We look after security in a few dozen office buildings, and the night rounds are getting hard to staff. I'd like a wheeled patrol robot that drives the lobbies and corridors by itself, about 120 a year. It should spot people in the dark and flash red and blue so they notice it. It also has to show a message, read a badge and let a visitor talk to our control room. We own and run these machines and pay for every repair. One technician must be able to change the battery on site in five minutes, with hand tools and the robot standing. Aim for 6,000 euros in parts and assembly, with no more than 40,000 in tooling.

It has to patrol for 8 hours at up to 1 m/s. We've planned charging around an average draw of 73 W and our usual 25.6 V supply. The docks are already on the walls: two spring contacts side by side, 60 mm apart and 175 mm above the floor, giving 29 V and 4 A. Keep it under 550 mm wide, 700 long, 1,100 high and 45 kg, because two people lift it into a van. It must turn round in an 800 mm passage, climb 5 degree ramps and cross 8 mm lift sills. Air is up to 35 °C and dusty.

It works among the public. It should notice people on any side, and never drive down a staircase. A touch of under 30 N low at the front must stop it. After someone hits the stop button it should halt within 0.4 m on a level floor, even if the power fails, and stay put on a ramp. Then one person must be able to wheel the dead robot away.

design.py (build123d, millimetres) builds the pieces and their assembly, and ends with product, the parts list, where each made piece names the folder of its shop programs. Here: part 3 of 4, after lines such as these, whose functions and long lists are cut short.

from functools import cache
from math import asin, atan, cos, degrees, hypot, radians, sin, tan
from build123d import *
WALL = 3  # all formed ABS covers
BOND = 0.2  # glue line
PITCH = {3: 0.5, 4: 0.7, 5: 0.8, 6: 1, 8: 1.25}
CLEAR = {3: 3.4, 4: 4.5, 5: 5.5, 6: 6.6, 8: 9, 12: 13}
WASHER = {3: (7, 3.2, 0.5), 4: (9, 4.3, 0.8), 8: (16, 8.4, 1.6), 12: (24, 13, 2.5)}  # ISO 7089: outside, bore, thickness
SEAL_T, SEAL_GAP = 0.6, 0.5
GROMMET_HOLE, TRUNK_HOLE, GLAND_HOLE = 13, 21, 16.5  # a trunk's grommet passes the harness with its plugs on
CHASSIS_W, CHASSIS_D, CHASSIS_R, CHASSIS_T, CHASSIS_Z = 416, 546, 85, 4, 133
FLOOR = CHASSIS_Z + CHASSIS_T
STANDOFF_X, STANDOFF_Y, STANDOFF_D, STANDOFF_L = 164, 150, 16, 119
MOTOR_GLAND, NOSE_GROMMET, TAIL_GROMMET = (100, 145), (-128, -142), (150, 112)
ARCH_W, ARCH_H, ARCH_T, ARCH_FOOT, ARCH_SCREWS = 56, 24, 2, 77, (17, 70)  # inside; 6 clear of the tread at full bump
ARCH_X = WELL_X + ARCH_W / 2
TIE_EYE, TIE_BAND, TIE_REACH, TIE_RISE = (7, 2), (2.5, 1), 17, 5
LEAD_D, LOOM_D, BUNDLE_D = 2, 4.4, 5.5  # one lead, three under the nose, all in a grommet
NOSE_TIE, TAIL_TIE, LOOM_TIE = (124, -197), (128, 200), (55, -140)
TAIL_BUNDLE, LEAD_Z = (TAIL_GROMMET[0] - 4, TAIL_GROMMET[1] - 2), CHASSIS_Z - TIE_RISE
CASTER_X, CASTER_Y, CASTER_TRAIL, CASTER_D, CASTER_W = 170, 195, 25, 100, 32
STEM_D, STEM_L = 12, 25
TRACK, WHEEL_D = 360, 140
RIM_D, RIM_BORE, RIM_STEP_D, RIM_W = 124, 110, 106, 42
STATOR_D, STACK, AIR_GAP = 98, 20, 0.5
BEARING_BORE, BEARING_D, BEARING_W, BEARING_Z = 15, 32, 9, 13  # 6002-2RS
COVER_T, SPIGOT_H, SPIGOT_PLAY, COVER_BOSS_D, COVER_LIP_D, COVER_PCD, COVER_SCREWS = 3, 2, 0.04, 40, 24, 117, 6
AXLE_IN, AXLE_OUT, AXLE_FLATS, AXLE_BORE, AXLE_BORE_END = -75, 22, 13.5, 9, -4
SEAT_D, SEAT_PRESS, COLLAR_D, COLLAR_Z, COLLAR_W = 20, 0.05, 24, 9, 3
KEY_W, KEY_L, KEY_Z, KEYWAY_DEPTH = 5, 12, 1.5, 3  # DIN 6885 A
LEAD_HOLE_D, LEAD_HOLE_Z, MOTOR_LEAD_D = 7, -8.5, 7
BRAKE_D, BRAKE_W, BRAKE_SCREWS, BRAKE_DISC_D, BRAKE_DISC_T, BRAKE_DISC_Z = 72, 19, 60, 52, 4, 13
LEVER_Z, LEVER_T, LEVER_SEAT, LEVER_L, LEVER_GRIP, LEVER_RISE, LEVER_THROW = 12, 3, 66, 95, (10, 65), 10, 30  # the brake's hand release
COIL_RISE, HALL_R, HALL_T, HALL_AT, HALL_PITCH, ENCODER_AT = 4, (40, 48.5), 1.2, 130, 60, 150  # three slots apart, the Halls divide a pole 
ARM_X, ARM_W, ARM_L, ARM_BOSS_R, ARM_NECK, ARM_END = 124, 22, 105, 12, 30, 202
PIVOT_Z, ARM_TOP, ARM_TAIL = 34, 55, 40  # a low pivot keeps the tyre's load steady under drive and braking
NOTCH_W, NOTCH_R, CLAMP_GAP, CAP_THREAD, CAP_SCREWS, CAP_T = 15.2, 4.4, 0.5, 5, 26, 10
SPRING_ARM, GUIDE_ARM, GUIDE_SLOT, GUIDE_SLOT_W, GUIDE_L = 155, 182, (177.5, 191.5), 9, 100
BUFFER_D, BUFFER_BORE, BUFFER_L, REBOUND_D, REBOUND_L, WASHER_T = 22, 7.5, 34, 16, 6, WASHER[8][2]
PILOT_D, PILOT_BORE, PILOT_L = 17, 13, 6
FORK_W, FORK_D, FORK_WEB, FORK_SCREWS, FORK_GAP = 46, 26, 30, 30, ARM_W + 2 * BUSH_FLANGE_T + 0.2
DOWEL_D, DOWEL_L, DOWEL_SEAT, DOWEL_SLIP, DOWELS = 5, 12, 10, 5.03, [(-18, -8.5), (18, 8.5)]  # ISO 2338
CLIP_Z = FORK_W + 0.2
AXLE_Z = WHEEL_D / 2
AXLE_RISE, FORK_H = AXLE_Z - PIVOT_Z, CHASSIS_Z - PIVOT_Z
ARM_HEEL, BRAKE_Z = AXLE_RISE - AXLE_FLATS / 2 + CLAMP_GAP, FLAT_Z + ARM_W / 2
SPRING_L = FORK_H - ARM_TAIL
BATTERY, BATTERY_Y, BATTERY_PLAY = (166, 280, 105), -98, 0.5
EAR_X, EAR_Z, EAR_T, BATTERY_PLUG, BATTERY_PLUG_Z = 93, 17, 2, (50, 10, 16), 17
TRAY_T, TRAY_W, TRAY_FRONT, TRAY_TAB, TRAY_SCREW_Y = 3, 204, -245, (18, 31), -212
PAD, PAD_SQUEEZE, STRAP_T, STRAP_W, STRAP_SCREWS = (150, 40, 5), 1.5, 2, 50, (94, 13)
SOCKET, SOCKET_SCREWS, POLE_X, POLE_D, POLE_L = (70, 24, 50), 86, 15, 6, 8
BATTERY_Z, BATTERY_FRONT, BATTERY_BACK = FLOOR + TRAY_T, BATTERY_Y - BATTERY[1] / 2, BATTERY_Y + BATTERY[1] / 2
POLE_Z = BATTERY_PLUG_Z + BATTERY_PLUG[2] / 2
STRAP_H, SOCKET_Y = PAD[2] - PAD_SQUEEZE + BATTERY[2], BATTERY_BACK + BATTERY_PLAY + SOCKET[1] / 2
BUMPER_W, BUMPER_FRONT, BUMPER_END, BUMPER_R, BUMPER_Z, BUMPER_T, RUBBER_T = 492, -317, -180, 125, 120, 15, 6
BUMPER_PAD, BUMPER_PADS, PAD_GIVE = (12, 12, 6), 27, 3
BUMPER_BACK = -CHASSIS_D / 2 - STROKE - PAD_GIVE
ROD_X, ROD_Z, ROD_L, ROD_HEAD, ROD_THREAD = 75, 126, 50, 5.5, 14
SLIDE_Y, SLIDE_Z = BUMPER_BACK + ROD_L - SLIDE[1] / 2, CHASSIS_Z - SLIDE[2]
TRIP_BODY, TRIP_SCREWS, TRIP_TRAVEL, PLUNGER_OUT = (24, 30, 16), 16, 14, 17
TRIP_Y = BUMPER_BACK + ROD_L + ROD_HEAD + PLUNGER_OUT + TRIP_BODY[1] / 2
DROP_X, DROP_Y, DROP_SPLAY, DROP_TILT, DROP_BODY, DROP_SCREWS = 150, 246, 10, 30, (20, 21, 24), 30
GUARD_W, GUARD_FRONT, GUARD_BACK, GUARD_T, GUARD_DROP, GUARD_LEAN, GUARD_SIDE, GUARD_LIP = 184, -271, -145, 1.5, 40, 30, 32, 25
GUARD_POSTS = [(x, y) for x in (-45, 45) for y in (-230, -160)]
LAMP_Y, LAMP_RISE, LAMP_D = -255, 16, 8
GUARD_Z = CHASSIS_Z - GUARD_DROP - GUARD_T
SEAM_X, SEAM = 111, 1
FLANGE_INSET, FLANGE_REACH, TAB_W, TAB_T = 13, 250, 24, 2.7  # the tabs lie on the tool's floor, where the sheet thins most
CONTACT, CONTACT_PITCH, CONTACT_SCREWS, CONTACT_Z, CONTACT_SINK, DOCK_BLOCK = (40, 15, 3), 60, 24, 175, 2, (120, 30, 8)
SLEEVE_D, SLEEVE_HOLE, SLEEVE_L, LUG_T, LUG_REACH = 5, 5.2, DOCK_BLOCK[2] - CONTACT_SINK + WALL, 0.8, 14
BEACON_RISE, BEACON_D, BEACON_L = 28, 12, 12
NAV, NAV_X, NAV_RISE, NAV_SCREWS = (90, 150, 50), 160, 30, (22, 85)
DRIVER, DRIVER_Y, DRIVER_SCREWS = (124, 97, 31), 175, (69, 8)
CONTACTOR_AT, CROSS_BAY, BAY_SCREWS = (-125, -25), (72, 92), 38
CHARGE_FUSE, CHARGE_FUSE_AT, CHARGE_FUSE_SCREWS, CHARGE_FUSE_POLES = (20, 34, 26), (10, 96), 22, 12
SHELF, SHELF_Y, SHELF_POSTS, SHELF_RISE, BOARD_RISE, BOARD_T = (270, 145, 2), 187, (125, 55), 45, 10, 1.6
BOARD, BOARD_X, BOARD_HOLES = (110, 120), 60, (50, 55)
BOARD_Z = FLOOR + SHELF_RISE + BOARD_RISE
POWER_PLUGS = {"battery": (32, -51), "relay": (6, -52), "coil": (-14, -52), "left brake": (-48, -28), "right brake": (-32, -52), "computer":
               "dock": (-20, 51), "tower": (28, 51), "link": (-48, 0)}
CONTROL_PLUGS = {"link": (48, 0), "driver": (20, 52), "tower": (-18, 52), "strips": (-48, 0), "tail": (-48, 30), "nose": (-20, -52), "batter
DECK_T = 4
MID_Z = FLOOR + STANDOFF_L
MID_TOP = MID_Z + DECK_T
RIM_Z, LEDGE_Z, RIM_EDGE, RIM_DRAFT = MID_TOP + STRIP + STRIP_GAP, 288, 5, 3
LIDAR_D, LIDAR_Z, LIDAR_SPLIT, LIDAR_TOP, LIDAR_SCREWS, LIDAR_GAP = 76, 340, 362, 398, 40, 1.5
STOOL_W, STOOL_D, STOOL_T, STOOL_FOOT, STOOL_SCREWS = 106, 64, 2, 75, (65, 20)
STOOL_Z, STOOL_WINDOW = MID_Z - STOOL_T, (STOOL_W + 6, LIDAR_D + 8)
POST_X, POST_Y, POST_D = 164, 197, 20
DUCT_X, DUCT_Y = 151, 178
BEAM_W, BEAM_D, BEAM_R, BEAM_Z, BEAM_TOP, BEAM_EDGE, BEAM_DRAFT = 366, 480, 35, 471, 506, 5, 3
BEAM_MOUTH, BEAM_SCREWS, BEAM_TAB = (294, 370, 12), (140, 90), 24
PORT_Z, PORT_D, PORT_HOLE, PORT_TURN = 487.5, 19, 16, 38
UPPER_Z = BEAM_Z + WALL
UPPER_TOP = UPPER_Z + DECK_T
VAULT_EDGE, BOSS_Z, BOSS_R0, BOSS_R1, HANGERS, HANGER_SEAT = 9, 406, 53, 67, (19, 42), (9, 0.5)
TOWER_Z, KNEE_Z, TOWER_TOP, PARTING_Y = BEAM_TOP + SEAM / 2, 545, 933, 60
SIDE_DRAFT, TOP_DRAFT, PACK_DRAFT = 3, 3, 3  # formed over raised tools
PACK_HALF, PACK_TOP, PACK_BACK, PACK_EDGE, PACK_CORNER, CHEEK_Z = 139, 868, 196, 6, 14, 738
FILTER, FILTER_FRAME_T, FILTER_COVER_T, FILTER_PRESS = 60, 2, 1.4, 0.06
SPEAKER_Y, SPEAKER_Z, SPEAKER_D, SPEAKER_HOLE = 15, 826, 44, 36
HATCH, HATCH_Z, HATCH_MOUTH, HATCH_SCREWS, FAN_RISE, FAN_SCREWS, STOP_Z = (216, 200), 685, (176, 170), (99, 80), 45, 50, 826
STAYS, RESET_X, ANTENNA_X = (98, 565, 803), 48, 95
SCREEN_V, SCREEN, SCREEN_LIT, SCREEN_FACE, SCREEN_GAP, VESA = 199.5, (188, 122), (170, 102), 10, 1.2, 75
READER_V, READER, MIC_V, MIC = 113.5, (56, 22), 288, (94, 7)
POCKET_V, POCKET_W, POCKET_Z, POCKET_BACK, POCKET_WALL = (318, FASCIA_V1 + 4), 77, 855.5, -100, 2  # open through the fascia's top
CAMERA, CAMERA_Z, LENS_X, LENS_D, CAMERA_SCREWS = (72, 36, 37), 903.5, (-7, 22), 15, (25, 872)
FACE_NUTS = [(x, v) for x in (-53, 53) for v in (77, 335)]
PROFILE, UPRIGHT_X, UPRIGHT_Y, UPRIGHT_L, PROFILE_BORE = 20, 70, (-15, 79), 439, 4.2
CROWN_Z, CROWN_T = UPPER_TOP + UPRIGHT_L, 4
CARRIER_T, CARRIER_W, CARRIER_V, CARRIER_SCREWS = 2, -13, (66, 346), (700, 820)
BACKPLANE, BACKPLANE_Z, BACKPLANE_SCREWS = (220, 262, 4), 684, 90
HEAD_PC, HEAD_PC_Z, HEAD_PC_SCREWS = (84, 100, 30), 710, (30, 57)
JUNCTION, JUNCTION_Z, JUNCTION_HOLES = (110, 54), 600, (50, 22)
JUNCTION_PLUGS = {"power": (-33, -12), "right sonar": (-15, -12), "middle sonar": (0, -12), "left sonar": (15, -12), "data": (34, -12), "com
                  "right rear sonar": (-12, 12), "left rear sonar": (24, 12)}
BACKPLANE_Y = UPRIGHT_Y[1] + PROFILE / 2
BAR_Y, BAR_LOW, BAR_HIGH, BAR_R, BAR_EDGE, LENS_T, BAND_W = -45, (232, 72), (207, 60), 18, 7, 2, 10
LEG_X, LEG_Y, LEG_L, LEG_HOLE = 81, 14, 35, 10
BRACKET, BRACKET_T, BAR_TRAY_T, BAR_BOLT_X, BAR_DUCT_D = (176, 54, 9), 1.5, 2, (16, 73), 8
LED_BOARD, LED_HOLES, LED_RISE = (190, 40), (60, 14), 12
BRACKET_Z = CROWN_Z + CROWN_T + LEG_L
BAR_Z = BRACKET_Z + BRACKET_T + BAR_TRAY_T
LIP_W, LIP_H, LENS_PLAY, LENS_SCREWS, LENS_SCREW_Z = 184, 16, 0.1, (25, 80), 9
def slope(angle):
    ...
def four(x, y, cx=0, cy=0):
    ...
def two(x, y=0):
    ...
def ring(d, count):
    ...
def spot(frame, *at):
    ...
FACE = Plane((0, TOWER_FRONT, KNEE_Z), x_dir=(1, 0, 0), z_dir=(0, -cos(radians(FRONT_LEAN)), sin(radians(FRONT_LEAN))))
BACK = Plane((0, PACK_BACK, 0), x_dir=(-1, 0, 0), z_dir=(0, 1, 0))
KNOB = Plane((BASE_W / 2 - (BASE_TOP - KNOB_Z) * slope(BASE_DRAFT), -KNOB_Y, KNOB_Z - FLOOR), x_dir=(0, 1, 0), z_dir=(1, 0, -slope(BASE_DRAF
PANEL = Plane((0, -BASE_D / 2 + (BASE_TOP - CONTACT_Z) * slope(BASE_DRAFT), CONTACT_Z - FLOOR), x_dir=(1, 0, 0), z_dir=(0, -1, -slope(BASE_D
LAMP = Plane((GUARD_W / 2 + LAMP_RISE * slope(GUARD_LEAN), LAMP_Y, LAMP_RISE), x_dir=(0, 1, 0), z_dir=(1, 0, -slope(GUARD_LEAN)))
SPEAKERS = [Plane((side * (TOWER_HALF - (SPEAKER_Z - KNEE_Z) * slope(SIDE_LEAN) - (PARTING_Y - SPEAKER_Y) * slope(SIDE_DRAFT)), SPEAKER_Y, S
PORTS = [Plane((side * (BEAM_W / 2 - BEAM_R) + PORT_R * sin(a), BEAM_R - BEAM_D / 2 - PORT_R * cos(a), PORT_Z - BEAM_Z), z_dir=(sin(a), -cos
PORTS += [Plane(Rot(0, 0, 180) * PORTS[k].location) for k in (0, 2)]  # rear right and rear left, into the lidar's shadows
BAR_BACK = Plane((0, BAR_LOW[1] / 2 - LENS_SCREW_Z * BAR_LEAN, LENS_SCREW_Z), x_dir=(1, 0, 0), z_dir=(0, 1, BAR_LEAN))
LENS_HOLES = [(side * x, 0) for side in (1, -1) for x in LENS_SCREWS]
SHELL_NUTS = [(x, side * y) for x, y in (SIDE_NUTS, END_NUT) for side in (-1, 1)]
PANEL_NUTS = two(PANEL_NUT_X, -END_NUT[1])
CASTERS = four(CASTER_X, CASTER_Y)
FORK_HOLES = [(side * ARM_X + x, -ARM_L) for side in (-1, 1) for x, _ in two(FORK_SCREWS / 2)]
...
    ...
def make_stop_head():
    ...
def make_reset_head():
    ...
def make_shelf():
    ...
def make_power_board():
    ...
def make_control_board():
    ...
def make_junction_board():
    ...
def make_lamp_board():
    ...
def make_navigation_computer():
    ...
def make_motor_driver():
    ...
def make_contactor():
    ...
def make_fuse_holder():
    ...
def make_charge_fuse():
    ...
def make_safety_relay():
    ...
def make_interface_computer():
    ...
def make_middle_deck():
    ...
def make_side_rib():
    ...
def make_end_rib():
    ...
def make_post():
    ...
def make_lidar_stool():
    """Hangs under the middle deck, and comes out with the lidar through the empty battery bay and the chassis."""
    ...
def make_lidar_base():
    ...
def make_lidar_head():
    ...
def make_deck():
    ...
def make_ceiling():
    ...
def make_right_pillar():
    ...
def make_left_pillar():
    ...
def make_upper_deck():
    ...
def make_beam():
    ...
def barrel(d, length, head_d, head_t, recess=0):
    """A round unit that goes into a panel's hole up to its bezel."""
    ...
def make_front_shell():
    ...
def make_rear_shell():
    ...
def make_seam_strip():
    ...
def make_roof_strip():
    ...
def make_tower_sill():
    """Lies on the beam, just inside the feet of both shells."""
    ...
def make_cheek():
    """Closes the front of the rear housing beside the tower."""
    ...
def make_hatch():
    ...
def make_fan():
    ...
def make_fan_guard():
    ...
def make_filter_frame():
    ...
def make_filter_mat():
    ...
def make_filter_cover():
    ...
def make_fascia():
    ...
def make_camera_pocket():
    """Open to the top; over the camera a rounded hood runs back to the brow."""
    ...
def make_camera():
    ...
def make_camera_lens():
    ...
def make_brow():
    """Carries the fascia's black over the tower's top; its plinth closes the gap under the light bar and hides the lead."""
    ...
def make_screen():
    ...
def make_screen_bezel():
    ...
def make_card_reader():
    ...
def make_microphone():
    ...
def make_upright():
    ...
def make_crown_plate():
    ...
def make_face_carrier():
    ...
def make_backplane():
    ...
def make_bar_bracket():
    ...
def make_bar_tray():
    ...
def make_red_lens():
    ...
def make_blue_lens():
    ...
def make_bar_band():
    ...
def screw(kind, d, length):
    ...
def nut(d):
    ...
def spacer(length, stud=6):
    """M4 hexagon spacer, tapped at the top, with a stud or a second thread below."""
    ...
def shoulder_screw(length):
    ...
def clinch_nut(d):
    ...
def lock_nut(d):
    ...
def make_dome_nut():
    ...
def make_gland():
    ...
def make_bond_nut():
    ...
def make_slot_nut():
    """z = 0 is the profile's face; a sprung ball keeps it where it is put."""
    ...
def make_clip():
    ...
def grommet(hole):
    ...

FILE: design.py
def cable_tie(bore, across):
    """Screwed down on z = 0 by its eye, and drawn tight round leads that pass square through the plane across."""
    (eye_d, eye_t), (w, t) = TIE_EYE, TIE_BAND
    root, neck = TIE_REACH - eye_d / 2 + t / 2, (bore + t) / 2
    with BuildPart() as p:
        disc(eye_d, 0, eye_t, (TIE_REACH, 0))
        holes([(TIE_REACH, 0)], CLEAR[3])
        with BuildSketch(Plane.XZ):
            Polygon((root, 0), (root, t), (neck, TIE_RISE + t / 2), (neck, TIE_RISE - t / 2), align=None)
        extrude(amount=w / 2, both=True)
        with BuildSketch(Plane((0, 0, TIE_RISE), z_dir=across.z_dir)):
            Circle(bore / 2 + t)
            Circle(bore / 2, mode=Mode.SUBTRACT)
        extrude(amount=w / 2, both=True)
    return p.part


def make_antenna():
    with BuildPart() as p:
        block((50, 14, 1), r=1)
    return p.part


# ---------------------------------------------------------------- where each copy stands

X, Y, Z = (1, 0, 0), (0, 1, 0), (0, 0, 1)
NX, NY, NZ = (-1, 0, 0), (0, -1, 0), (0, 0, -1)
FLIP, HALF_TURN = Rot(180, 0, 0), Rot(0, 0, 180)
SIDES = {"right": 1, "left": -1}  # as seen from the front


def on(frame, points, z=0, turn=Location()):
    """A place at each point of a level in a frame."""
    return [frame * Pos(*p, z) * turn for p in points]


def facing(at, way, x_dir=None):
    return Plane(at, x_dir=x_dir, z_dir=way).location


WORLD, BASE, F = Location(), Pos(0, 0, FLOOR), FACE.location
REAR_PANEL, GUARD, SHELF_AT, BAR = BASE * HALF_TURN * PANEL.location, Pos(0, 0, GUARD_Z), Pos(0, SHELF_Y, FLOOR + SHELF_RISE), Pos(0, BAR_Y, 0)
KNOB_AT, STOP_AT, HATCH_AT = BASE * HALF_TURN * KNOB.location, BACK.location * Pos(0, STOP_Z, 0), BACK.location * Pos(0, HATCH_Z, 0)
PLATE = BACK.location * Pos(0, 0, BACKPLANE_Y - PACK_BACK)
RESET_AT, FILTER_AT = BACK.location * Pos(RESET_X, STOP_Z, 0), HATCH_AT * Pos(0, FAN_RISE, WALL)
PIVOTS = [Pos(s * ARM_X, -ARM_L, PIVOT_Z) for s in SIDES.values()]
HUBS = [facing((s * TRACK / 2, 0, AXLE_Z), (s, 0, 0), Z) for s in SIDES.values()]
HUB_ENDS = [hub * turn for hub in HUBS for turn in (WORLD, FLIP)]  # each hub's inboard end, then its outboard end
SPRING_SEATS, GUIDE_SEATS = ([(s * ARM_X, lever - ARM_L) for s in SIDES.values()] for lever in (SPRING_ARM, GUIDE_ARM))
RODS = [facing((s * ROD_X, BUMPER_BACK, ROD_Z), Y, X) for s in SIDES.values()]
CARRIER_SEATS = [facing((s * (UPRIGHT_X + PROFILE / 2), UPRIGHT_Y[0], z), (s, 0, 0), Y) for s in (-1, 1) for z in CARRIER_SCREWS]
PLATE_SEATS = on(PLATE, four(UPRIGHT_X, BACKPLANE_SCREWS, 0, BACKPLANE_Z))
SHELL_SEATS = on(BASE, SHELL_NUTS) + on(BASE * HALF_TURN, SHELL_NUTS) + on(BASE, PANEL_NUTS) + on(BASE * HALF_TURN, PANEL_NUTS)
BOARDS = {"power": Pos(BOARD_X, SHELF_Y, BOARD_Z), "control": Pos(-BOARD_X, SHELF_Y, BOARD_Z)}
CAMERA_AT = Pos(0, POCKET_BACK, CAMERA_Z)
LENS_SEATS = on(BAR * Pos(0, 0, BAR_Z) * BAR_BACK.location, LENS_HOLES)
EAR_SEATS = [facing((x, BATTERY_FRONT, z), NY) for x, z in two(EAR_X, BATTERY_Z + EAR_Z)]
CONTACT_ENDS = on(REAR_PANEL, CONTACT_HOLES, -WALL - WASHER[3][2], Rot(0, 180, 0))  # the middle two carry the leads
CAP_Z, PLATE_T = AXLE_RISE - AXLE_FLATS / 2 - CAP_T, BACKPLANE[2]

PLACES = {
    "Chassis": [Pos(0, 0, CHASSIS_Z)],
    "Standoff": on(BASE, four(STANDOFF_X, STANDOFF_Y)),
    "Wheel arch": [BASE * turn * Pos(ARCH_X, 0) for turn in (WORLD, HALF_TURN)],
    "Pivot fork": PIVOTS,
    "Fork dowel": on(BASE, DOWEL_HOLES, -DOWEL_L),
    "Swing arm": PIVOTS,
    "Axle cap": [p * Pos(0, ARM_L, CAP_Z) for p in PIVOTS],
    "Pivot bush": [p * facing((s * ARM_W / 2, 0, 0), (-s, 0, 0)) for p in PIVOTS for s in (-1, 1)],
    "Pivot pin": [p * facing((s * FORK_W / 2, 0, 0), (-s, 0, 0)) for p, s in zip(PIVOTS, SIDES.values())],
    "Pin clip": [p * facing((s * (FORK_W / 2 - CLIP_Z), 0, 0), (-s, 0, 0), Z) for p, s in zip(PIVOTS, SIDES.values())],
    "Wheel spring": on(WORLD, SPRING_SEATS, CHASSIS_Z - SPRING_L),
    "Buffer": on(WORLD, GUIDE_SEATS, CHASSIS_Z - BUFFER_L),

    "Spring pilot": on(WORLD, SPRING_SEATS, CHASSIS_Z - SPRING_L) + on(WORLD, SPRING_SEATS, CHASSIS_Z - PILOT_L),
    "Guide bolt": on(WORLD, GUIDE_SEATS, CHASSIS_Z - GUIDE_L, FLIP),
    "Guide washer": on(WORLD, GUIDE_SEATS, CHASSIS_Z - GUIDE_L),
    "Rebound pad": on(WORLD, GUIDE_SEATS, CHASSIS_Z - GUIDE_L + WASHER_T),
    "Guide nut": on(BASE, GUIDE_SEATS),
    "Axle": HUBS,
    "Stator key": [h * Pos(SEAT_D / 2 - KEYWAY_DEPTH, 0, KEY_Z) for h in HUBS],
    "Stator": HUBS,
    "Encoder head": [h * Rot(0, 0, ENCODER_AT) * Pos(22.5, 0, -3) for h in HUBS],
    "Hall board": [h * Rot(0, 0, HALL_AT) * Pos(0, 0, -STACK / 2 - COIL_RISE) for h in HUBS],
    "Lead sleeve": [h * facing((-AXLE_BORE / 2, 0, LEAD_HOLE_Z), NX) for h in HUBS],
    "Lead bush": [h * Pos(0, 0, AXLE_IN) for h in HUBS],
    "Encoder ring": [h * Pos(0, 0, SPIGOT_H - RIM_W / 2) for h in HUBS],
    "Rim": HUBS,
    "Magnet ring": [h * Pos(0, 0, -STACK / 2) for h in HUBS],
    "Tyre": HUBS,
    "Hub cover": [h * FLIP * Pos(0, 0, -RIM_W / 2) for h in HUBS],
    "Brake cover": [h * Pos(0, 0, -RIM_W / 2) for h in HUBS],
    "Brake": [h * Pos(0, 0, BRAKE_Z) * Rot(0, 0, 90) for h in HUBS],
    "Brake lever": [h * Pos(0, 0, BRAKE_Z + LEVER_Z) * Rot(0, 0, s * (LEVER_RISE - 90)) for h, s in zip(HUBS, SIDES.values())],
    "Brake disc": [h * Pos(0, 0, BRAKE_Z + BRAKE_DISC_Z) for h in HUBS],
    "Bearing inner ring": [h * Pos(0, 0, -BEARING_Z - BEARING_W) for h in HUB_ENDS],
    "Bearing outer ring": [h * Pos(0, 0, -BEARING_Z - BEARING_W) for h in HUB_ENDS],
    "Caster plate": on(WORLD, CASTERS, CHASSIS_Z),
    "Caster fork": on(WORLD, CASTERS, CHASSIS_Z),
    "Caster wheel": [facing((x, y + CASTER_TRAIL, CASTER_D / 2), X) for x, y in CASTERS],
    "Caster washer": on(BASE, CASTERS),
    "Caster nut": on(BASE, CASTERS, WASHER[STEM_D][2]),
    "Battery tray": [BASE],
    "Battery pad": [Pos(0, BATTERY_Y, BATTERY_Z + STRAP_H - PAD[2])],
    "Battery": [Pos(0, BATTERY_Y, BATTERY_Z)],
    "Battery strap": [Pos(0, BATTERY_Y, BATTERY_Z)],
    "Battery socket": [Pos(0, SOCKET_Y, FLOOR)],
    "Socket pin": [facing((x, BATTERY_BACK + BATTERY_PLUG[1] + 2 * BATTERY_PLAY, z), NY) for x, z in two(POLE_X, BATTERY_Z + POLE_Z)],
    "Tray nut": [p * Pos(0, 0, -EAR_T - TRAY_T) * FLIP for p in EAR_SEATS],
    "Bumper rail": [Pos(0, 0, BUMPER_Z)],
    "Bumper rubber": [Pos(0, 0, BUMPER_Z)],
    "Bumper guide": [Pos(s * ROD_X, SLIDE_Y, SLIDE_Z) for s in SIDES.values()],
    "Slide washer": on(WORLD, SLIDE_HOLES, SLIDE_Z, FLIP),
    "Bumper spring": RODS,
    "Bumper pad": [p for r in RODS for p in on(r, two(BUMPER_PADS / 2))],
    "Bumper rest": RESTS,
    "Bumper rod": [r * Pos(0, 0, ROD_L) for r in RODS],
    "Switch plunger": [r * Pos(0, 0, ROD_L + ROD_HEAD) for r in RODS],
    "Bumper switch": [Pos(s * ROD_X, TRIP_Y, ROD_Z) for s in SIDES.values()],
    "Switch washer": on(WORLD, TRIP_HOLES, CHASSIS_Z - TRIP_BODY[2], FLIP),
    "Nose guard": [GUARD],
    "Guard spacer": on(WORLD, GUARD_POSTS, CHASSIS_Z, FLIP),
    "Drop sensor": DROPS,
    "Floor lamp": [GUARD * LAMP.location],
    "Lamp nut": [GUARD * LAMP.location * Pos(0, 0, -GUARD_T) * FLIP],
    "Right shell": [BASE],
    "Left shell": [BASE * HALF_TURN],
    "Front panel": [BASE],
    "Rear panel": [BASE * HALF_TURN],
    "Shell nut": [p * Pos(0, 0, TAB_T if k < 2 * len(SHELL_NUTS) else WALL) for k, p in enumerate(SHELL_SEATS)],
    "Dock block": [REAR_PANEL],
    "Dock contact": on(REAR_PANEL, two(CONTACT_PITCH / 2), DOCK_BLOCK[2] - CONTACT_SINK),
    "Contact sleeve": on(REAR_PANEL, CONTACT_HOLES, -WALL),
    "Contact washer": on(REAR_PANEL, CONTACT_HOLES, -WALL, FLIP),
    "Contact lug": CONTACT_ENDS[1:3],
    "Contact nut": [p * Pos(0, 0, lug) for p, lug in zip(CONTACT_ENDS, (0, LUG_T, LUG_T, 0))],
    "Dock receiver": [REAR_PANEL * Pos(0, BEACON_RISE)],
    "Main switch": [KNOB_AT],
    "Main knob": [KNOB_AT],
    "Stop switch": [STOP_AT],
    "Stop head": [STOP_AT],
    "Reset switch": [RESET_AT],
    "Reset head": [RESET_AT],
    "Switch seal": [KNOB_AT, STOP_AT, RESET_AT],
    "Panel nut": [p * Pos(0, 0, -WALL) * FLIP for p in (KNOB_AT, STOP_AT, RESET_AT)],
    "Computer spacer": on(BASE, NAV_POSTS),
    "Navigation computer": [Pos(NAV_X, 0, FLOOR + NAV_RISE)],
    "Motor driver": [Pos(0, DRIVER_Y, FLOOR)],
    "Contactor": [Pos(*CONTACTOR_AT, FLOOR)],
    "Fuse holder": on(BASE, two(*CROSS_BAY)[:1]),
    "Charge fuse": on(BASE, [CHARGE_FUSE_AT]),
    "Safety relay": on(BASE, two(*CROSS_BAY)[1:]),
    "Shelf spacer": on(BASE, four(*SHELF_POSTS, 0, SHELF_Y)),
    "Shelf": [SHELF_AT],
    "Board standoff": on(SHELF_AT, BOARD_POSTS),
    "Power board": [BOARDS["power"]],
    "Control board": [BOARDS["control"]],
    "Gland": on(WORLD, two(*MOTOR_GLAND), CHASSIS_Z, FLIP),
    "Gland nut": on(BASE, two(*MOTOR_GLAND)),
    "Trunk grommet": on(WORLD, [NOSE_GROMMET, *two(*TAIL_GROMMET)], CHASSIS_Z) + [p for z in (MID_Z, UPPER_Z) for p in on(WORLD, two(DUCT_X, DUCT_Y), z)],
    "Lead tie": LEAD_TIES,
    "Loom tie": LOOM_TIES,
    "Bundle tie": BUNDLE_TIES,
    "Grommet": [BAR * Pos(0, 0, z) for z in (CROWN_Z, BAR_Z - DECK_T)],
    "Middle deck": [Pos(0, 0, MID_Z)],
    "Right light strip": [Pos(0, 0, MID_TOP)],
    "Left light strip": [Pos(0, 0, MID_TOP) * HALF_TURN],
    "Side rib": SIDE_RIBS,
    "End rib": END_RIBS,
    "Post": on(WORLD, four(POST_X, POST_Y), MID_TOP),
    "Lidar stool": [Pos(0, 0, STOOL_Z)],
    "Lidar base": [Pos(0, 0, LIDAR_Z)],
    "Lidar head": [Pos(0, 0, LIDAR_SPLIT)],
    "Deck": [Pos(0, 0, RIM_Z)],
    "Right pillar": [Pos(0, 0, RIM_Z), Pos(0, 0, RIM_Z) * HALF_TURN],
    "Left pillar": [Pos(0, 0, RIM_Z), Pos(0, 0, RIM_Z) * HALF_TURN],
    "Ceiling": [Pos(0, 0, BEAM_Z)],
    "Hanger": on(WORLD, four(*HANGERS), BOSS_Z + WALL),
    "Upper deck": [Pos(0, 0, UPPER_Z)],
    "Beam spacer": on(WORLD, four(*BEAM_SCREWS), UPPER_TOP),
    "Beam": [Pos(0, 0, BEAM_Z)],
    "Sonar": [Pos(0, 0, BEAM_Z) * p.location for p in PORTS],
    "Tower sill": [Pos(0, 0, BEAM_TOP + BOND)],
    "Upright": on(WORLD, UPRIGHTS, UPPER_TOP),
    "Slot nut": CARRIER_SEATS + PLATE_SEATS,
    "Carrier washer": [p * Pos(0, 0, CARRIER_T) for p in CARRIER_SEATS],
    "Backplane washer": [p * Pos(0, 0, PLATE_T) for p in PLATE_SEATS],
    "Crown plate": [Pos(0, 0, CROWN_Z)],
    "Face carrier": [F],
    "Screen": [F * Pos(0, SCREEN_V, CARRIER_W)],
    "Screen bezel": [F * Pos(0, SCREEN_V, SCREEN_FACE)],
    "Card reader": [F * Pos(0, READER_V, CARRIER_W)],
    "Microphone": [F * Pos(0, MIC_V, CARRIER_W)],
    "Backplane": [PLATE * Pos(0, BACKPLANE_Z, 0)],
    "Interface computer": [PLATE * Pos(0, HEAD_PC_Z, PLATE_T)],
    "Junction standoff": on(PLATE, four(*JUNCTION_HOLES, 0, JUNCTION_Z)),
    "Junction board": [PLATE * Pos(0, JUNCTION_Z, BOARD_RISE)],
    "Stay": on(PLATE, STAY_HOLES, PLATE_T),
    "Front shell": [WORLD],
    "Face nut": on(F, FACE_NUTS, -WALL, FLIP),
    "Seam strip": SEAMS,
    "Roof strip": [facing((0, PARTING_Y, TOWER_TOP - WALL), (0, slope(TOP_DRAFT), -1), (0, 1, slope(TOP_DRAFT)))],
    "Seam nut": [p * Pos(0, 0, WALL) for p in SEAM_SEATS],
    "Speaker": [p.location for p in SPEAKERS],
    "Fascia": [F],
    "Camera pocket": [WORLD],
    "Camera": [CAMERA_AT],
    "Camera lens": [CAMERA_AT * facing((LENS_X[0], 2, 2), NY)],
    "Thermal lens": [CAMERA_AT * facing((LENS_X[1], 2, 2), NY)],
    "Brow": [WORLD],
    "Rear shell": [WORLD],
    "Cheek": [facing((0, PARTING_Y + SEAM / 4 - BOND - WALL / 2, PACK_TOP), (0, -s, 0), (s, 0, 0)) for s in SIDES.values()],
    "Antenna": on(BACK.location, two(ANTENNA_X, STOP_Z), -WALL, FLIP),
    "Hatch": [HATCH_AT],
    "Hatch nut": on(HATCH_AT, four(*HATCH_SCREWS), -WALL, FLIP),
    "Fan": [HATCH_AT * Pos(0, FAN_RISE, 0) * FLIP],
    "Fan nut": on(HATCH_AT, four(FAN_SCREWS / 2, FAN_SCREWS / 2, 0, FAN_RISE), -16, FLIP),
    "Fan guard": [HATCH_AT * Pos(0, FAN_RISE, -15) * FLIP],
    "Filter frame": [FILTER_AT],
    "Filter mat": [FILTER_AT * Pos(0, 0, FILTER_FRAME_T)],
    "Filter cover": [FILTER_AT],
    "Bar leg": on(WORLD, LEGS, CROWN_Z + CROWN_T),
    "Bar bracket": [BAR * Pos(0, 0, BRACKET_Z)],
    "Bar tray": [BAR * Pos(0, 0, BAR_Z - BAR_TRAY_T)],
    "Bar nut": on(BAR, BAR_BOLTS, BRACKET_Z, FLIP),
    "Lamp standoff": on(BAR, four(*LED_HOLES), BAR_Z - BAR_TRAY_T),
    "Lamp board": [BAR * Pos(0, 0, BAR_Z - BAR_TRAY_T + LED_RISE)],
    "Red lens": [BAR * Pos(0, 0, BAR_Z)],
    "Blue lens": [BAR * Pos(0, 0, BAR_Z)],
    "Lens nut": [p * Pos(0, 0, -LENS_T - LENS_PLAY - BAR_TRAY_T) * FLIP for p in LENS_SEATS],
    "Lens washer": LENS_SEATS,
    "Bar band": [BAR * Pos(0, 0, BAR_Z)],
}

SCREWS = {  # standard, thread, length, places; those that clamp only metal go in with medium thread locker
    "Cover screw": ("ISO7380", 3, 10, [p for h in HUB_ENDS for p in on(h, ring(COVER_PCD, COVER_SCREWS), -RIM_W / 2 - COVER_T, FLIP)]),
    "Cap screw": ("ISO4762", CAP_THREAD, 25, [p * Pos(0, ARM_L + y, CAP_Z) * FLIP for p in PIVOTS for y, _ in two(CAP_SCREWS / 2)]),  # class 8.8, tightened in turn to 5 N m
    "Brake screw": ("ISO4762", 4, 30, [p for b in PLACES["Brake"] for p in on(b, two(BRAKE_SCREWS / 2), -ARM_W, FLIP)]),
    "Fork screw": ("ISO4762", 6, 16, on(BASE, FORK_HOLES)),
    "Standoff screw": ("ISO4762", 6, 16, on(WORLD, four(STANDOFF_X, STANDOFF_Y), CHASSIS_Z, FLIP) + on(WORLD, four(STANDOFF_X, STANDOFF_Y), MID_TOP)),
    "Tray screw": ("ISO7380", 5, 10, EAR_SEATS + on(BASE, TRAY_HOLES, TRAY_T)),
    "Strap screw": ("ISO7380", 5, 10, on(BASE, STRAP_HOLES, TRAY_T + STRAP_T)),
    "Guide screw": ("ISO4762", 4, 20, [p * Pos(0, 0, WASHER[4][2]) for p in PLACES["Slide washer"]]),
    "Switch screw": ("ISO4762", 3, 20, [p * Pos(0, 0, WASHER[3][2]) for p in PLACES["Switch washer"]]),
    "Rest screw": ("ISO4762", 5, 16, on(BASE, REST_HOLES)),
    "Sensor screw": ("ISO7380", 3, 6, on(WORLD, DROP_HOLES, CHASSIS_Z - 2, FLIP)),
    "Tie screw": ("ISO7380", 3, 5, TIE_SEATS),
    "Guard screw": ("ISO7380", 4, 8, on(GUARD, GUARD_POSTS, 0, FLIP)),
    "Shell screw": ("ISO7380", 4, 12, [p * Pos(0, 0, -CHASSIS_T) * FLIP for p in SHELL_SEATS]),
    "Contact screw": ("ISO10642", 3, 20, on(REAR_PANEL, CONTACT_HOLES, DOCK_BLOCK[2] - CONTACT_SINK + CONTACT[2])),
    "Arch screw": ("ISO7380", 4, 6, on(BASE, ARCH_HOLES, ARCH_T)),
    "Rib screw": ("TAPPING", 4.2, 16, on(WORLD, RIB_HOLES, MID_Z, FLIP)),
    "Case screw": ("ISO7380", 4, 6, on(BASE, CASE_HOLES, 2) + on(BASE, NAV_POSTS, NAV_RISE + 2)),
    "Shelf screw": ("ISO7380", 4, 8, on(SHELF_AT, four(*SHELF_POSTS), SHELF[2])),
    "Board screw": ("ISO7380", 3, 6, on(SHELF_AT, BOARD_POSTS, BOARD_RISE + BOARD_T)),
    "Post screw": ("ISO4762", 8, 20, on(WORLD, four(POST_X, POST_Y), MID_Z, FLIP) + on(WORLD, four(POST_X, POST_Y), UPPER_TOP)),
    "Lidar screw": ("ISO7380", 3, 8, on(WORLD, four(LIDAR_SCREWS / 2, LIDAR_SCREWS / 2), LIDAR_Z - STOOL_T, FLIP)),
    "Stool screw": ("ISO7380", 4, 8, on(WORLD, four(*STOOL_SCREWS), STOOL_Z, FLIP)),
    "Hanger screw": ("ISO4762", 4, 12, on(WORLD, four(*HANGERS), BOSS_Z + HANGER_SEAT[1], FLIP) + on(WORLD, four(*HANGERS), UPPER_TOP)),
    "Beam screw": ("ISO7380", 4, 10, on(WORLD, four(*BEAM_SCREWS), BEAM_TOP)),
    "Upright screw": ("ISO7380", 5, 16, on(WORLD, UPRIGHTS, UPPER_Z, FLIP) + on(WORLD, UPRIGHTS, CROWN_Z + CROWN_T)),
    "Carrier screw": ("ISO7380", 4, 8, [p * Pos(0, 0, WASHER[4][2]) for p in PLACES["Carrier washer"]]),
    "Screen screw": ("ISO7380", 4, 8, on(F, FACE_HOLES, CARRIER_W - CARRIER_T, FLIP)),
    "Face screw": ("ISO7380", 4, 10, on(F, FACE_NUTS, CARRIER_W - CARRIER_T, FLIP)),
    "Camera screw": ("TAPPING", 2.9, 9.5, [facing((x, POCKET_BACK + POCKET_WALL + 11, z), Y) for x, z in two(*CAMERA_SCREWS)]),
    "Backplane screw": ("ISO7380", 4, 10, [p * Pos(0, 0, WASHER[4][2]) for p in PLACES["Backplane washer"]]),
    "Computer screw": ("ISO7380", 4, 6, on(PLATE, four(*HEAD_PC_SCREWS, 0, HEAD_PC_Z), PLATE_T + 2)),
    "Junction screw": ("ISO7380", 3, 6, [p * Pos(0, 0, BOARD_RISE + BOARD_T) for p in PLACES["Junction standoff"]]),
    "Stay screw": ("ISO7380", 4, 10, on(BACK.location, STAY_HOLES)),
    "Seam screw": ("ISO7380", 4, 12, [p * Pos(0, 0, -WALL) * FLIP for p in SEAM_SEATS]),
    "Hatch screw": ("ISO7380", 4, 12, on(HATCH_AT, four(*HATCH_SCREWS), WALL)),
    "Fan screw": ("ISO7380", 4, 25, on(FILTER_AT, four(FAN_SCREWS / 2, FAN_SCREWS / 2), FILTER_FRAME_T)),
    "Bar bolt": ("ISO7380", 6, 10, on(BAR, BAR_BOLTS, BAR_Z)),
    "Leg screw": ("ISO7380", 4, 10, on(WORLD, LEGS, BAR_Z)),
    "Lamp screw": ("ISO7380", 3, 6, on(BAR, four(*LED_HOLES), BAR_Z - BAR_TRAY_T + LED_RISE + BOARD_T)),
    "Lens screw": ("ISO7380", 3, 8, [p * Pos(0, 0, WASHER[3][2]) for p in LENS_SEATS]),
}
PLACES.update({name: row[3] for name, row in SCREWS.items()})


def placed(name, part):
    return [place * part for place in PLACES[name]]


def screws(name):
    return placed(name, screw(*SCREWS[name][:3]))


def copies(name, *numbers):
    return [f"{name}-{k}" for k in numbers or range(1, len(PLACES[name]) + 1)]


def put(names, way, travel):
    return {"put": [names] if isinstance(names, str) else names, "from": list(way), "travel": travel}


def fit(name, *numbers, travel=25, sense=1):
    """Steps that bring copies in along their own axes."""
    ways = {}
    for copy in copies(name, *numbers):
        axis = Plane(PLACES[name][int(copy.rpartition("-")[2]) - 1]).z_dir * sense
        ways.setdefault(tuple(round(v, 5) + 0.0 for v in axis), []).append(copy)
    return [put(names, way, travel) for way, names in ways.items()]


def group(name, first, *steps):
    return {"group": name, "steps": [{"put": [first]}, *steps]}


def joined(how, other, name, *numbers):
    return [[copy, other, how] for copy in copies(name, *numbers)]


def made(folder, material, finish, **more):
    return {"folder": folder, "material": material, "finish": finish, **more}


def bought(name, finish, grams, *threads, **more):
    return {"bought": name, "finish": finish, "grams": grams, **({"threads": list(threads)} if threads else {}), **more}


def thread(d, z0, z1, at=(0, 0), male=False, pitch=None):
    return {"male": male, "d": d, "pitch": pitch or PITCH[d], "from": [*at, z0], "to": [*at, z1]}


def bought_spacer(length, finish="nickel"):
    return bought(f"hexagon spacer M4x{length}, male-female", finish, round(0.3 * length), thread(4, 0, -6, male=True), thread(4, length, length - 12), material="brass")


def bought_shoulder_screw(length):
    return bought(f"shoulder screw ISO 7379 8x{length} M6", "blackened steel", round(0.4 * length + 7), thread(6, -length, -length - 11, male=True), material="steel")


def arm_swing(y, z, face):
    """Degrees until a level face of the swing arm meets a point, all measured from the pivot."""
    return round(degrees(atan(z / y) - asin(face / hypot(y, z))), 2)


def cable(d, colour, *way, body="frame", moving=0, bend=3.6):
    """A cable along straight runs with round bends; its first corners may ride on a moving body."""
    way = [Vector(p) for p in way]
    runs = [b - a for a, b in zip(way, way[1:])]
    through = [(0, way[0], runs[0])]
    for k in range(1, len(runs)):
        a, b = runs[k - 1], runs[k]
        reach = min(bend * d * slope(a.get_angle(b) / 2) + 1, a.length * (0.9 if k == 1 else 0.48), b.length * (0.9 if k == len(runs) - 1 else 0.48))
        through += [(k, way[k] - a.normalized() * reach, a), (k, way[k] + b.normalized() * reach, b)]
    through.append((len(runs), way[-1], runs[-1]))
    return {"d": d, "finish": f"{colour} rubber", "through": [[body if k < moving else "frame", [round(v, 2) for v in p], [round(v, 4) for v in w.normalized()]] for k, p, w in through]}


def plug(which, name, top, shift=(0, 0)):
    """A socket on one of the two boards, and the point above it where its cable turns."""
    at = (POWER_PLUGS if which == "power" else CONTROL_PLUGS)[name]
    x, y, z = spot(BOARDS[which], at[0] + shift[0], at[1] + shift[1], BOARD_T)
    return (x, y, z), (x, y, top)


def nose_lead(k, *way):
    """One of five leads from the controller, down through the chassis."""
    dx, dy = ring(BUNDLE_D - LEAD_D, 5)[k]
    x, y, z = NOSE_GROMMET[0] + dx, NOSE_GROMMET[1] + dy, (238, 232, 235, 241, 244)[k]
    return cable(LEAD_D, "grey", *plug("control", "nose", z, (3 * (k - 2), 0)), (-166, 60, z), (-166, -70, z), (x, y, z), (x, y, way[0][2]), *way)


def loom(k, end):
    """The way of one of the three leads that cross under the nose together, as far as x = end."""
    (dy, dz), (x, y) = ring(LOOM_D - LEAD_D, 3)[k], LOOM_TIE
    return [(run, y + dy, LEAD_Z + dz) for run in (-x - 10, end)]


def sensor_end(k):
    """The way into the back of a drop sensor."""
    return spot(DROPS[k], 0, -DROP_BODY[1] / 2 - 10, -8), spot(DROPS[k], 0, -DROP_BODY[1] / 2, -8)


def computer_socket(x, reach):
    y, z = NAV[1] / 2 + 3, FLOOR + NAV_RISE + 35
    return (NAV_X + x, y + reach, z), (NAV_X + x, y, z)


def down_to(x, y, rise, top):
    """The way down to a terminal on top of a unit on the chassis."""
    return (x, y, top), (x, y, FLOOR + rise)


def junction(name, back, *levels):
    """A socket on the junction board, the point behind it where its cable turns, and the height that it then runs to."""
    x, y, z = spot(PLACES["Junction board"][0], *JUNCTION_PLUGS[name], BOARD_T)
    return (x, y, z), *[(x, back, level) for level in (z, *levels)]


def computer_port(x, depth, top):
    x, y, z = spot(PLATE, -x, HEAD_PC_Z + HEAD_PC[1] / 2 + 2, PLATE_T + depth)
    return (x, y, z), (x, y, top)


if __name__ == "__main__":
    assembly = Compound(children=[
        *placed("Chassis", make_chassis()),  # Chassis
        *placed("Standoff", make_standoff()),  # Standoff
        *placed("Wheel arch", make_wheel_arch()),  # Wheel arch
        *placed("Pivot fork", make_pivot_fork()),  # Pivot fork
        *placed("Fork dowel", make_dowel()),  # Fork dowel
        *placed("Swing arm", make_swing_arm()),  # Swing arm
        *placed("Axle cap", make_axle_cap()),  # Axle cap
        *placed("Pivot bush", make_pivot_bush()),  # Pivot bush
        *placed("Pivot pin", make_pivot_pin()),  # Pivot pin
        *placed("Pin clip", make_clip()),  # Pin clip
        *placed("Wheel spring", make_wheel_spring()),  # Wheel spring
        *placed("Buffer", make_buffer()),  # Buffer
        *placed("Spring pilot", make_spring_pilot()),  # Spring pilot
        *placed("Guide bolt", shoulder_screw(GUIDE_L)),  # Guide bolt
        *placed("Guide washer", tube(*WASHER[8])),  # Guide washer
        *placed("Rebound pad", make_rebound_pad()),  # Rebound pad
        *placed("Guide nut", nut(6)),  # Guide nut
        *placed("Axle", make_axle()),  # Axle
        *placed("Stator key", make_key()),  # Stator key
        *placed("Stator", make_stator()),  # Stator
        *placed("Encoder head", make_encoder_head()),  # Encoder head
        *placed("Hall board", make_hall_board()),  # Hall board
        *placed("Lead sleeve", tube(LEAD_HOLE_D, LEAD_HOLE_D - 0.6, 8)),  # Lead sleeve
        *placed("Lead bush", make_lead_bush()),  # Lead bush
        *placed("Encoder ring", tube(50, COVER_BOSS_D + 0.04, 6)),  # Encoder ring
        *placed("Rim", make_rim()),  # Rim
        *placed("Magnet ring", make_magnet_ring()),  # Magnet ring
        *placed("Tyre", make_tyre()),  # Tyre

        *placed("Hub cover", make_hub_cover()),  # Hub cover
        *placed("Brake cover", make_brake_cover()),  # Brake cover
        *placed("Brake", make_brake()),  # Brake
        *placed("Brake lever", make_brake_lever()),  # Brake lever
        *placed("Brake disc", make_brake_disc()),  # Brake disc
        *placed("Bearing inner ring", tube(20.4, BEARING_BORE, BEARING_W)),  # Bearing inner ring
        *placed("Bearing outer ring", tube(BEARING_D, 20.4, BEARING_W)),  # Bearing outer ring
        *placed("Caster plate", make_caster_plate()),  # Caster plate
        *placed("Caster fork", make_caster_fork()),  # Caster fork
        *placed("Caster wheel", make_caster_wheel()),  # Caster wheel
        *placed("Caster washer", tube(*WASHER[STEM_D])),  # Caster washer
        *placed("Caster nut", lock_nut(STEM_D)),  # Caster nut
        *placed("Battery tray", make_battery_tray()),  # Battery tray
        *placed("Battery pad", make_battery_pad()),  # Battery pad
        *placed("Battery", make_battery()),  # Battery
        *placed("Battery strap", make_battery_strap()),  # Battery strap
        *placed("Battery socket", make_battery_socket()),  # Battery socket
        *placed("Socket pin", make_socket_pin()),  # Socket pin
        *placed("Tray nut", clinch_nut(5)),  # Tray nut
        *placed("Bumper rail", make_bumper_rail()),  # Bumper rail
        *placed("Bumper rubber", make_bumper_rubber()),  # Bumper rubber
        *placed("Bumper guide", make_bumper_guide()),  # Bumper guide
        *placed("Slide washer", tube(*WASHER[4])),  # Slide washer
        *placed("Bumper spring", make_bumper_spring()),  # Bumper spring
        *placed("Bumper pad", make_bumper_pad()),  # Bumper pad
        *placed("Bumper rest", make_bumper_rest()),  # Bumper rest
        *placed("Bumper rod", shoulder_screw(ROD_L)),  # Bumper rod
        *placed("Switch plunger", make_switch_plunger()),  # Switch plunger
        *placed("Bumper switch", make_bumper_switch()),  # Bumper switch
        *placed("Switch washer", tube(*WASHER[3])),  # Switch washer
        *placed("Nose guard", make_nose_guard()),  # Nose guard
        *placed("Guard spacer", spacer(GUARD_DROP)),  # Guard spacer
        *placed("Drop sensor", make_drop_sensor()),  # Drop sensor
        *placed("Floor lamp", barrel(LAMP_D, 8, 10, 5)),  # Floor lamp
        *placed("Lamp nut", nut(LAMP_D)),  # Lamp nut
        *placed("Right shell", make_right_shell()),  # Right shell
        *placed("Left shell", make_left_shell()),  # Left shell
        *placed("Front panel", make_front_panel()),  # Front panel
        *placed("Rear panel", make_rear_panel()),  # Rear panel
        *placed("Shell nut", make_bond_nut()),  # Shell nut
        *placed("Dock block", make_dock_block()),  # Dock block
        *placed("Dock contact", make_dock_contact()),  # Dock contact
        *placed("Contact sleeve", tube(SLEEVE_D, WASHER[3][1], SLEEVE_L)),  # Contact sleeve
        *placed("Contact washer", tube(*WASHER[3])),  # Contact washer
        *placed("Contact lug", make_contact_lug()),  # Contact lug
        *placed("Contact nut", lock_nut(3)),  # Contact nut
        *placed("Dock receiver", barrel(BEACON_D + 0.4, BEACON_L, BEACON_D + 3, 1, 9)),  # Dock receiver
        *placed("Main switch", make_panel_switch()),  # Main switch
        *placed("Main knob", make_main_knob()),  # Main knob
        *placed("Stop switch", make_panel_switch()),  # Stop switch
        *placed("Stop head", make_stop_head()),  # Stop head
        *placed("Reset switch", make_panel_switch()),  # Reset switch
        *placed("Reset head", make_reset_head()),  # Reset head
        *placed("Switch seal", tube(26, 22, SEAL_T)),  # Switch seal
        *placed("Panel nut", nut(22)),  # Panel nut
        *placed("Computer spacer", spacer(NAV_RISE)),  # Computer spacer
        *placed("Navigation computer", make_navigation_computer()),  # Navigation computer
        *placed("Motor driver", make_motor_driver()),  # Motor driver
        *placed("Contactor", make_contactor()),  # Contactor
        *placed("Fuse holder", make_fuse_holder()),  # Fuse holder
        *placed("Charge fuse", make_charge_fuse()),  # Charge fuse
        *placed("Safety relay", make_safety_relay()),  # Safety relay
        *placed("Shelf spacer", spacer(SHELF_RISE)),  # Shelf spacer
        *placed("Shelf", make_shelf()),  # Shelf
        *placed("Board standoff", tube(4.2, 3, BOARD_RISE)),  # Board standoff
        *placed("Power board", make_power_board()),  # Power board
        *placed("Control board", make_control_board()),  # Control board
        *placed("Gland", make_gland()),  # Gland
        *placed("Gland nut", nut(16)),  # Gland nut
        *placed("Trunk grommet", grommet(TRUNK_HOLE)),  # Trunk grommet
        *placed("Lead tie", cable_tie(LEAD_D, Plane.XZ)),  # Lead tie
        *placed("Loom tie", cable_tie(LOOM_D, Plane.XZ)),  # Loom tie
        *placed("Bundle tie", cable_tie(BUNDLE_D, Plane.XY)),  # Bundle tie
        *placed("Grommet", grommet(GROMMET_HOLE)),  # Grommet
        *placed("Middle deck", make_middle_deck()),  # Middle deck
        *placed("Right light strip", make_light_strip()),  # Right light strip
        *placed("Left light strip", make_light_strip()),  # Left light strip
        *placed("Side rib", make_side_rib()),  # Side rib
        *placed("End rib", make_end_rib()),  # End rib
        *placed("Post", make_post()),  # Post
        *placed("Lidar stool", make_lidar_stool()),  # Lidar stool
        *placed("Lidar base", make_lidar_base()),  # Lidar base
        *placed("Lidar head", make_lidar_head()),  # Lidar head
        *placed("Deck", make_deck()),  # Deck
        *placed("Right pillar", make_right_pillar()),  # Right pillar
        *placed("Left pillar", make_left_pillar()),  # Left pillar
        *placed("Ceiling", make_ceiling()),  # Ceiling
        *placed("Hanger", spacer(UPPER_Z - BOSS_Z - WALL, stud=0)),  # Hanger
        *placed("Upper deck", make_upper_deck()),  # Upper deck
        *placed("Beam spacer", spacer(BEAM_TOP - WALL - UPPER_TOP)),  # Beam spacer
        *placed("Beam", make_beam()),  # Beam
        *placed("Sonar", barrel(PORT_HOLE + 0.4, 20, PORT_D, 1, 14)),  # Sonar
        *placed("Tower sill", make_tower_sill()),  # Tower sill
        *placed("Upright", make_upright()),  # Upright
        *placed("Slot nut", make_slot_nut()),  # Slot nut
        *placed("Carrier washer", tube(*WASHER[4])),  # Carrier washer
        *placed("Backplane washer", tube(*WASHER[4])),  # Backplane washer
        *placed("Crown plate", make_crown_plate()),  # Crown plate
        *placed("Face carrier", make_face_carrier()),  # Face carrier
        *placed("Screen", make_screen()),  # Screen
        *placed("Screen bezel", make_screen_bezel()),  # Screen bezel
        *placed("Card reader", make_card_reader()),  # Card reader
        *placed("Microphone", make_microphone()),  # Microphone
        *placed("Backplane", make_backplane()),  # Backplane
        *placed("Interface computer", make_interface_computer()),  # Interface computer
        *placed("Junction standoff", tube(4.2, 3, BOARD_RISE)),  # Junction standoff
        *placed("Junction board", make_junction_board()),  # Junction board
        *placed("Stay", spacer(PACK_BACK - WALL - BACKPLANE_Y - PLATE_T)),  # Stay
        *placed("Front shell", make_front_shell()),  # Front shell
        *placed("Face nut", make_bond_nut()),  # Face nut
        *placed("Seam strip", make_seam_strip()),  # Seam strip
        *placed("Roof strip", make_roof_strip()),  # Roof strip
        *placed("Seam nut", make_bond_nut()),  # Seam nut
        *placed("Speaker", barrel(SPEAKER_HOLE - 0.2, 22, SPEAKER_D, 3, 34)),  # Speaker
        *placed("Fascia", make_fascia()),  # Fascia
        *placed("Camera pocket", make_camera_pocket()),  # Camera pocket
        *placed("Camera", make_camera()),  # Camera
        *placed("Camera lens", make_camera_lens()),  # Camera lens
        *placed("Thermal lens", make_camera_lens()),  # Thermal lens
        *placed("Brow", make_brow()),  # Brow
        *placed("Rear shell", make_rear_shell()),  # Rear shell
        *placed("Cheek", make_cheek()),  # Cheek
        *placed("Antenna", make_antenna()),  # Antenna
        *placed("Hatch", make_hatch()),  # Hatch
        *placed("Hatch nut", make_bond_nut()),  # Hatch nut
        *placed("Fan", make_fan()),  # Fan
        *placed("Fan guard", make_fan_guard()),  # Fan guard
        *placed("Fan nut", nut(4)),  # Fan nut
        *placed("Filter frame", make_filter_frame()),  # Filter frame
        *placed("Filter mat", make_filter_mat()),  # Filter mat
        *placed("Filter cover", make_filter_cover()),  # Filter cover
        *placed("Bar leg", spacer(LEG_L)),  # Bar leg
        *placed("Bar bracket", make_bar_bracket()),  # Bar bracket
        *placed("Bar tray", make_bar_tray()),  # Bar tray
        *placed("Bar nut", make_dome_nut()),  # Bar nut
        *placed("Lamp standoff", tube(4.2, 3, LED_RISE)),  # Lamp standoff
        *placed("Lamp board", make_lamp_board()),  # Lamp board
        *placed("Red lens", make_red_lens()),  # Red lens
        *placed("Blue lens", make_blue_lens()),  # Blue lens
        *placed("Lens nut", clinch_nut(3)),  # Lens nut
        *placed("Lens washer", tube(*WASHER[3])),  # Lens washer
        *placed("Bar band", make_bar_band()),  # Bar band
        *screws("Cover screw"),  # Cover screw
        *screws("Cap screw"),  # Cap screw
        *screws("Brake screw"),  # Brake screw
        *screws("Fork screw"),  # Fork screw
        *screws("Standoff screw"),  # Standoff screw
        *screws("Tray screw"),  # Tray screw
        *screws("Strap screw"),  # Strap screw
        *screws("Guide screw"),  # Guide screw
        *screws("Switch screw"),  # Switch screw
        *screws("Rest screw"),  # Rest screw
        *screws("Sensor screw"),  # Sensor screw
        *screws("Tie screw"),  # Tie screw
        *screws("Guard screw"),  # Guard screw
        *screws("Shell screw"),  # Shell screw
        *screws("Contact screw"),  # Contact screw
        *screws("Arch screw"),  # Arch screw
        *screws("Rib screw"),  # Rib screw
        *screws("Case screw"),  # Case screw
        *screws("Shelf screw"),  # Shelf screw
        *screws("Board screw"),  # Board screw
        *screws("Post screw"),  # Post screw
        *screws("Lidar screw"),  # Lidar screw
        *screws("Stool screw"),  # Stool screw
        *screws("Hanger screw"),  # Hanger screw
        *screws("Beam screw"),  # Beam screw
        *screws("Upright screw"),  # Upright screw
        *screws("Carrier screw"),  # Carrier screw
        *screws("Screen screw"),  # Screen screw
        *screws("Face screw"),  # Face screw
        *screws("Camera screw"),  # Camera screw
        *screws("Backplane screw"),  # Backplane screw
        *screws("Computer screw"),  # Computer screw
        *screws("Junction screw"),  # Junction screw
        *screws("Stay screw"),  # Stay screw
        *screws("Seam screw"),  # Seam screw
        *screws("Hatch screw"),  # Hatch screw
        *screws("Fan screw"),  # Fan screw
        *screws("Bar bolt"),  # Bar bolt
        *screws("Leg screw"),  # Leg screw
        *screws("Lamp screw"),  # Lamp screw
        *screws("Lens screw"),  # Lens screw
    ])

    WHITE, BLUE, BLACK, GLOSS = "#f1eee8 plastic", "#0f6fc0 paint", "black plastic", "#1b222c plastic"
    ALLOY, SHEET, STEEL = "aluminium 6061-T6", "aluminium 5052-H32", "mild steel S235"
    HUB_MOTOR = "frameless outer-rotor servo motor 24 V 150 W, 18 slots, 20 poles"
    ENCODER, CASTER, LIDAR = "magnetic ring encoder, 1024 lines", "swivel castor 100 mm, 60 kg, with M12x25 stem", "2D lidar with brushless scan motor, 12 V 4 W, 40 m"
    TRIP, MAIN, STOP = f"plunger limit switch 30 V 1 A, 3 mm pretravel, {TRIP_TRAVEL} mm travel", "rotary main switch 22 mm, 48 V 32 A", "latching emergency stop button 22 mm, 2 NC, 24 V 3 A"
    PACK_SOCKET = "floating blind-mate battery socket 50 A, with charge and data contacts"
    EYES = "visible and thermal camera module, USB 5 V 2 W"
    BRAKE = "spring-applied brake 3 N m with latching hand release and lever switch, 24 V 10 W to release, 12 V 2.5 W to stay released"
    RESET = "reset push button 22 mm, 1 NO, 24 V 3 A"
    bond_nut = bought("bonding nut M4x10 on a 15 mm disc", "zinc steel", 3, thread(4, 0, 10), material="steel")
    tie = bought("cable tie 100x2.5 with M3 mounting eye", BLACK, 0.4, material="PA6")
    barrel_thread = thread(22, -1, -16, male=True, pitch=1)
    pieces = {
        "Chassis": made("chassis", STEEL, "black paint"),
        "Standoff": made("standoff", "free-cutting steel 11SMnPb30", "zinc steel"),
        "Wheel arch": made("wheel_arch", "PA12", BLACK),
        "Pivot fork": made("pivot_fork", ALLOY, "black anodised"),
        "Swing arm": made("swing_arm", ALLOY, "black anodised"),
        "Axle cap": made("axle_cap", STEEL, "zinc steel"),
        "Pivot bush": made("pivot_bush", "acetal (POM)", "white plastic"),
        "Pivot pin": made("pivot_pin", "stainless steel 303", "stainless steel"),
        "Wheel spring": made("wheel_spring", "spring steel", "blackened steel"),
        "Buffer": made("buffer", "rubber NR", "black rubber"),
        "Spring pilot": made("spring_pilot", "rubber NR", "black rubber"),
        "Rebound pad": made("rebound_pad", "rubber NR", "black rubber"),
        "Axle": made("axle", "alloy steel 42CrMo4", "blackened steel"),  # bar as sold quenched and tempered, yield 750 MPa
        "Rim": made("rim", ALLOY, "aluminium"),
        "Hub cover": made("hub_cover", ALLOY, "black anodised"),
        "Brake cover": made("brake_cover", ALLOY, "black anodised"),
        "Battery tray": made("battery_tray", SHEET, "aluminium"),
        "Battery pad": made("battery_pad", "foam", "black foam"),
        "Battery strap": made("battery_strap", STEEL, "zinc steel"),
        "Bumper rail": made("bumper_rail", SHEET, "#3c3e46 paint"),
        "Bumper guide": made("bumper_guide", "acetal (POM)", BLACK),
        "Bumper rest": made("bumper_rest", SHEET, "black anodised"),
        "Bumper spring": made("bumper_spring", "spring steel", "blackened steel"),
        "Nose guard": made("nose_guard", SHEET, "#e2ddd6 paint"),
        "Right shell": made("right_shell", "ABS", WHITE),
        "Left shell": made("left_shell", "ABS", WHITE),
        "Front panel": made("front_panel", "ABS", WHITE),
        "Rear panel": made("rear_panel", "ABS", WHITE),
        "Dock block": made("dock_block", "acetal (POM)", BLACK),
        "Dock contact": made("dock_contact", "copper", "nickel"),
        "Shelf": made("shelf", SHEET, "aluminium"),
        "Power board": made("power_board", "FR4", "green plastic"),
        "Control board": made("control_board", "FR4", "green plastic"),
        "Middle deck": made("middle_deck", SHEET, "aluminium"),
        "Side rib": made("side_rib", "ABS", BLACK),
        "End rib": made("end_rib", "ABS", BLACK),
        "Post": made("post", ALLOY, "aluminium"),
        "Lidar stool": made("lidar_stool", SHEET, "aluminium"),
        "Deck": made("deck", "ABS", BLUE),
        "Right pillar": made("right_pillar", "ABS", BLUE),
        "Left pillar": made("left_pillar", "ABS", BLUE),
        "Ceiling": made("ceiling", "ABS", BLUE),
        "Upper deck": made("upper_deck", SHEET, "aluminium"),
        "Beam": made("beam", "ABS", BLUE),
        "Upright": made("upright", "aluminium 6063-T6", "aluminium"),
        "Crown plate": made("crown_plate", SHEET, "aluminium"),
        "Face carrier": made("face_carrier", SHEET, "aluminium"),
        "Screen bezel": made("screen_bezel", "acrylic", "#39424e plastic"),
        "Backplane": made("backplane", SHEET, "aluminium"),
        "Junction board": made("junction_board", "FR4", "green plastic"),
        "Front shell": made("front_shell", "ABS", WHITE),
        "Seam strip": made("seam_strip", "ABS", WHITE),
        "Roof strip": made("roof_strip", "ABS", WHITE),
        "Tower sill": made("tower_sill", "ABS", WHITE),
        "Filter mat": made("filter_mat", "foam", "black foam"),
        "Fascia": made("fascia", "ABS", GLOSS),
        "Camera pocket": made("camera_pocket", "PA12", BLACK),
        "Brow": made("brow", "PA12", "#1b222c paint"),
        "Rear shell": made("rear_shell", "ABS", WHITE),
        "Cheek": made("cheek", "ABS", WHITE),
        "Hatch": made("hatch", "ABS", WHITE),
        "Bar bracket": made("bar_bracket", "stainless steel 304", "stainless steel"),
        "Bar tray": made("bar_tray", SHEET, "black anodised"),
        "Lamp board": made("lamp_board", "FR4", "white plastic"),
        "Red lens": made("red_lens", "PC", "#f0485c plastic"),
        "Blue lens": made("blue_lens", "PC", "#1450d8 plastic"),
        "Bar band": made("bar_band", "PA12", "#9aa0ac paint"),
        "Pin clip": {"bought": "DIN6799 8"},
        "Fork dowel": {"bought": f"ISO2338 {DOWEL_D}x{DOWEL_L}"},
        "Guide bolt": bought_shoulder_screw(GUIDE_L),
        "Bumper rod": bought_shoulder_screw(ROD_L),
        "Guide washer": {"bought": "ISO7089 M8"},
        "Guide nut": {"bought": "ISO4032 M6"},
        "Stator key": bought("parallel key DIN 6885 A 5x5x12", "steel", 2, material="steel"),
        "Stator": bought(HUB_MOTOR, "copper", 720),
        "Magnet ring": bought(HUB_MOTOR, "nickel", 260),
        "Brake": bought(BRAKE, "blackened steel", 380, *[thread(4, 0, 10, at) for at in two(BRAKE_SCREWS / 2)]),
        "Brake disc": bought(BRAKE, "#4a4238 plastic", 20),
        "Brake lever": bought(BRAKE, "red paint", 70),
        "Hall board": bought("commutation board with three Hall latches, 5 V 0.1 W", "green plastic", 3),
        "Encoder head": bought(ENCODER, "green plastic", 4),
        "Lead sleeve": bought("silicone sleeving 7 mm", "white rubber", 0.1, material="silicone"),
        "Lead bush": bought("cable bush 7x9", "black rubber", 0.4, material="rubber"),
        "Encoder ring": bought(ENCODER, BLACK, 14),
        "Tyre": bought("solid polyurethane tyre 140x42", "#2a2a2e rubber", 160),
        "Bearing inner ring": {"bought": "BEARING 6002"},
        "Bearing outer ring": {"bought": "BEARING 6002"},
        "Caster plate": bought(CASTER, "blackened steel", 150, thread(STEM_D, 0, STEM_L, male=True, pitch=1.75), material="steel"),
        "Caster fork": bought(CASTER, "blackened steel", 230, material="steel"),
        "Caster wheel": bought(CASTER, "#34363c plastic", 210),
        "Caster washer": {"bought": f"ISO7089 M{STEM_D}"},
        "Caster nut": {"bought": f"ISO10511 M{STEM_D}"},
        "Battery": bought("plug-in LiFePO4 battery pack 25.6 V 28 Ah with BMS protection, CAN gauge and thermistor", "#2b3440 plastic", 6800),
        "Battery socket": bought(PACK_SOCKET, BLACK, 66),
        "Socket pin": bought(PACK_SOCKET, "nickel", 2, material="copper"),
        "Tray nut": {"bought": "CLINCH M5"},
        "Bumper rubber": bought("EPDM D-profile 15x6, self-adhesive", "black rubber", 60, material="rubber EPDM"),
        "Bumper pad": bought("self-adhesive rubber buffer 12x12x6", "black rubber", 1, material="rubber"),
        "Bumper switch": bought(TRIP, BLACK, 16),
        "Switch plunger": bought(TRIP, "red plastic", 1),
        "Slide washer": {"bought": "ISO7089 M4"},
        "Switch washer": {"bought": "ISO7089 M3"},
        "Guard spacer": bought_spacer(GUARD_DROP),
        "Drop sensor": bought("time-of-flight drop and obstacle sensor, 8x8 zones in 60 degrees, CAN, 5 V 0.4 W", BLACK, 12),
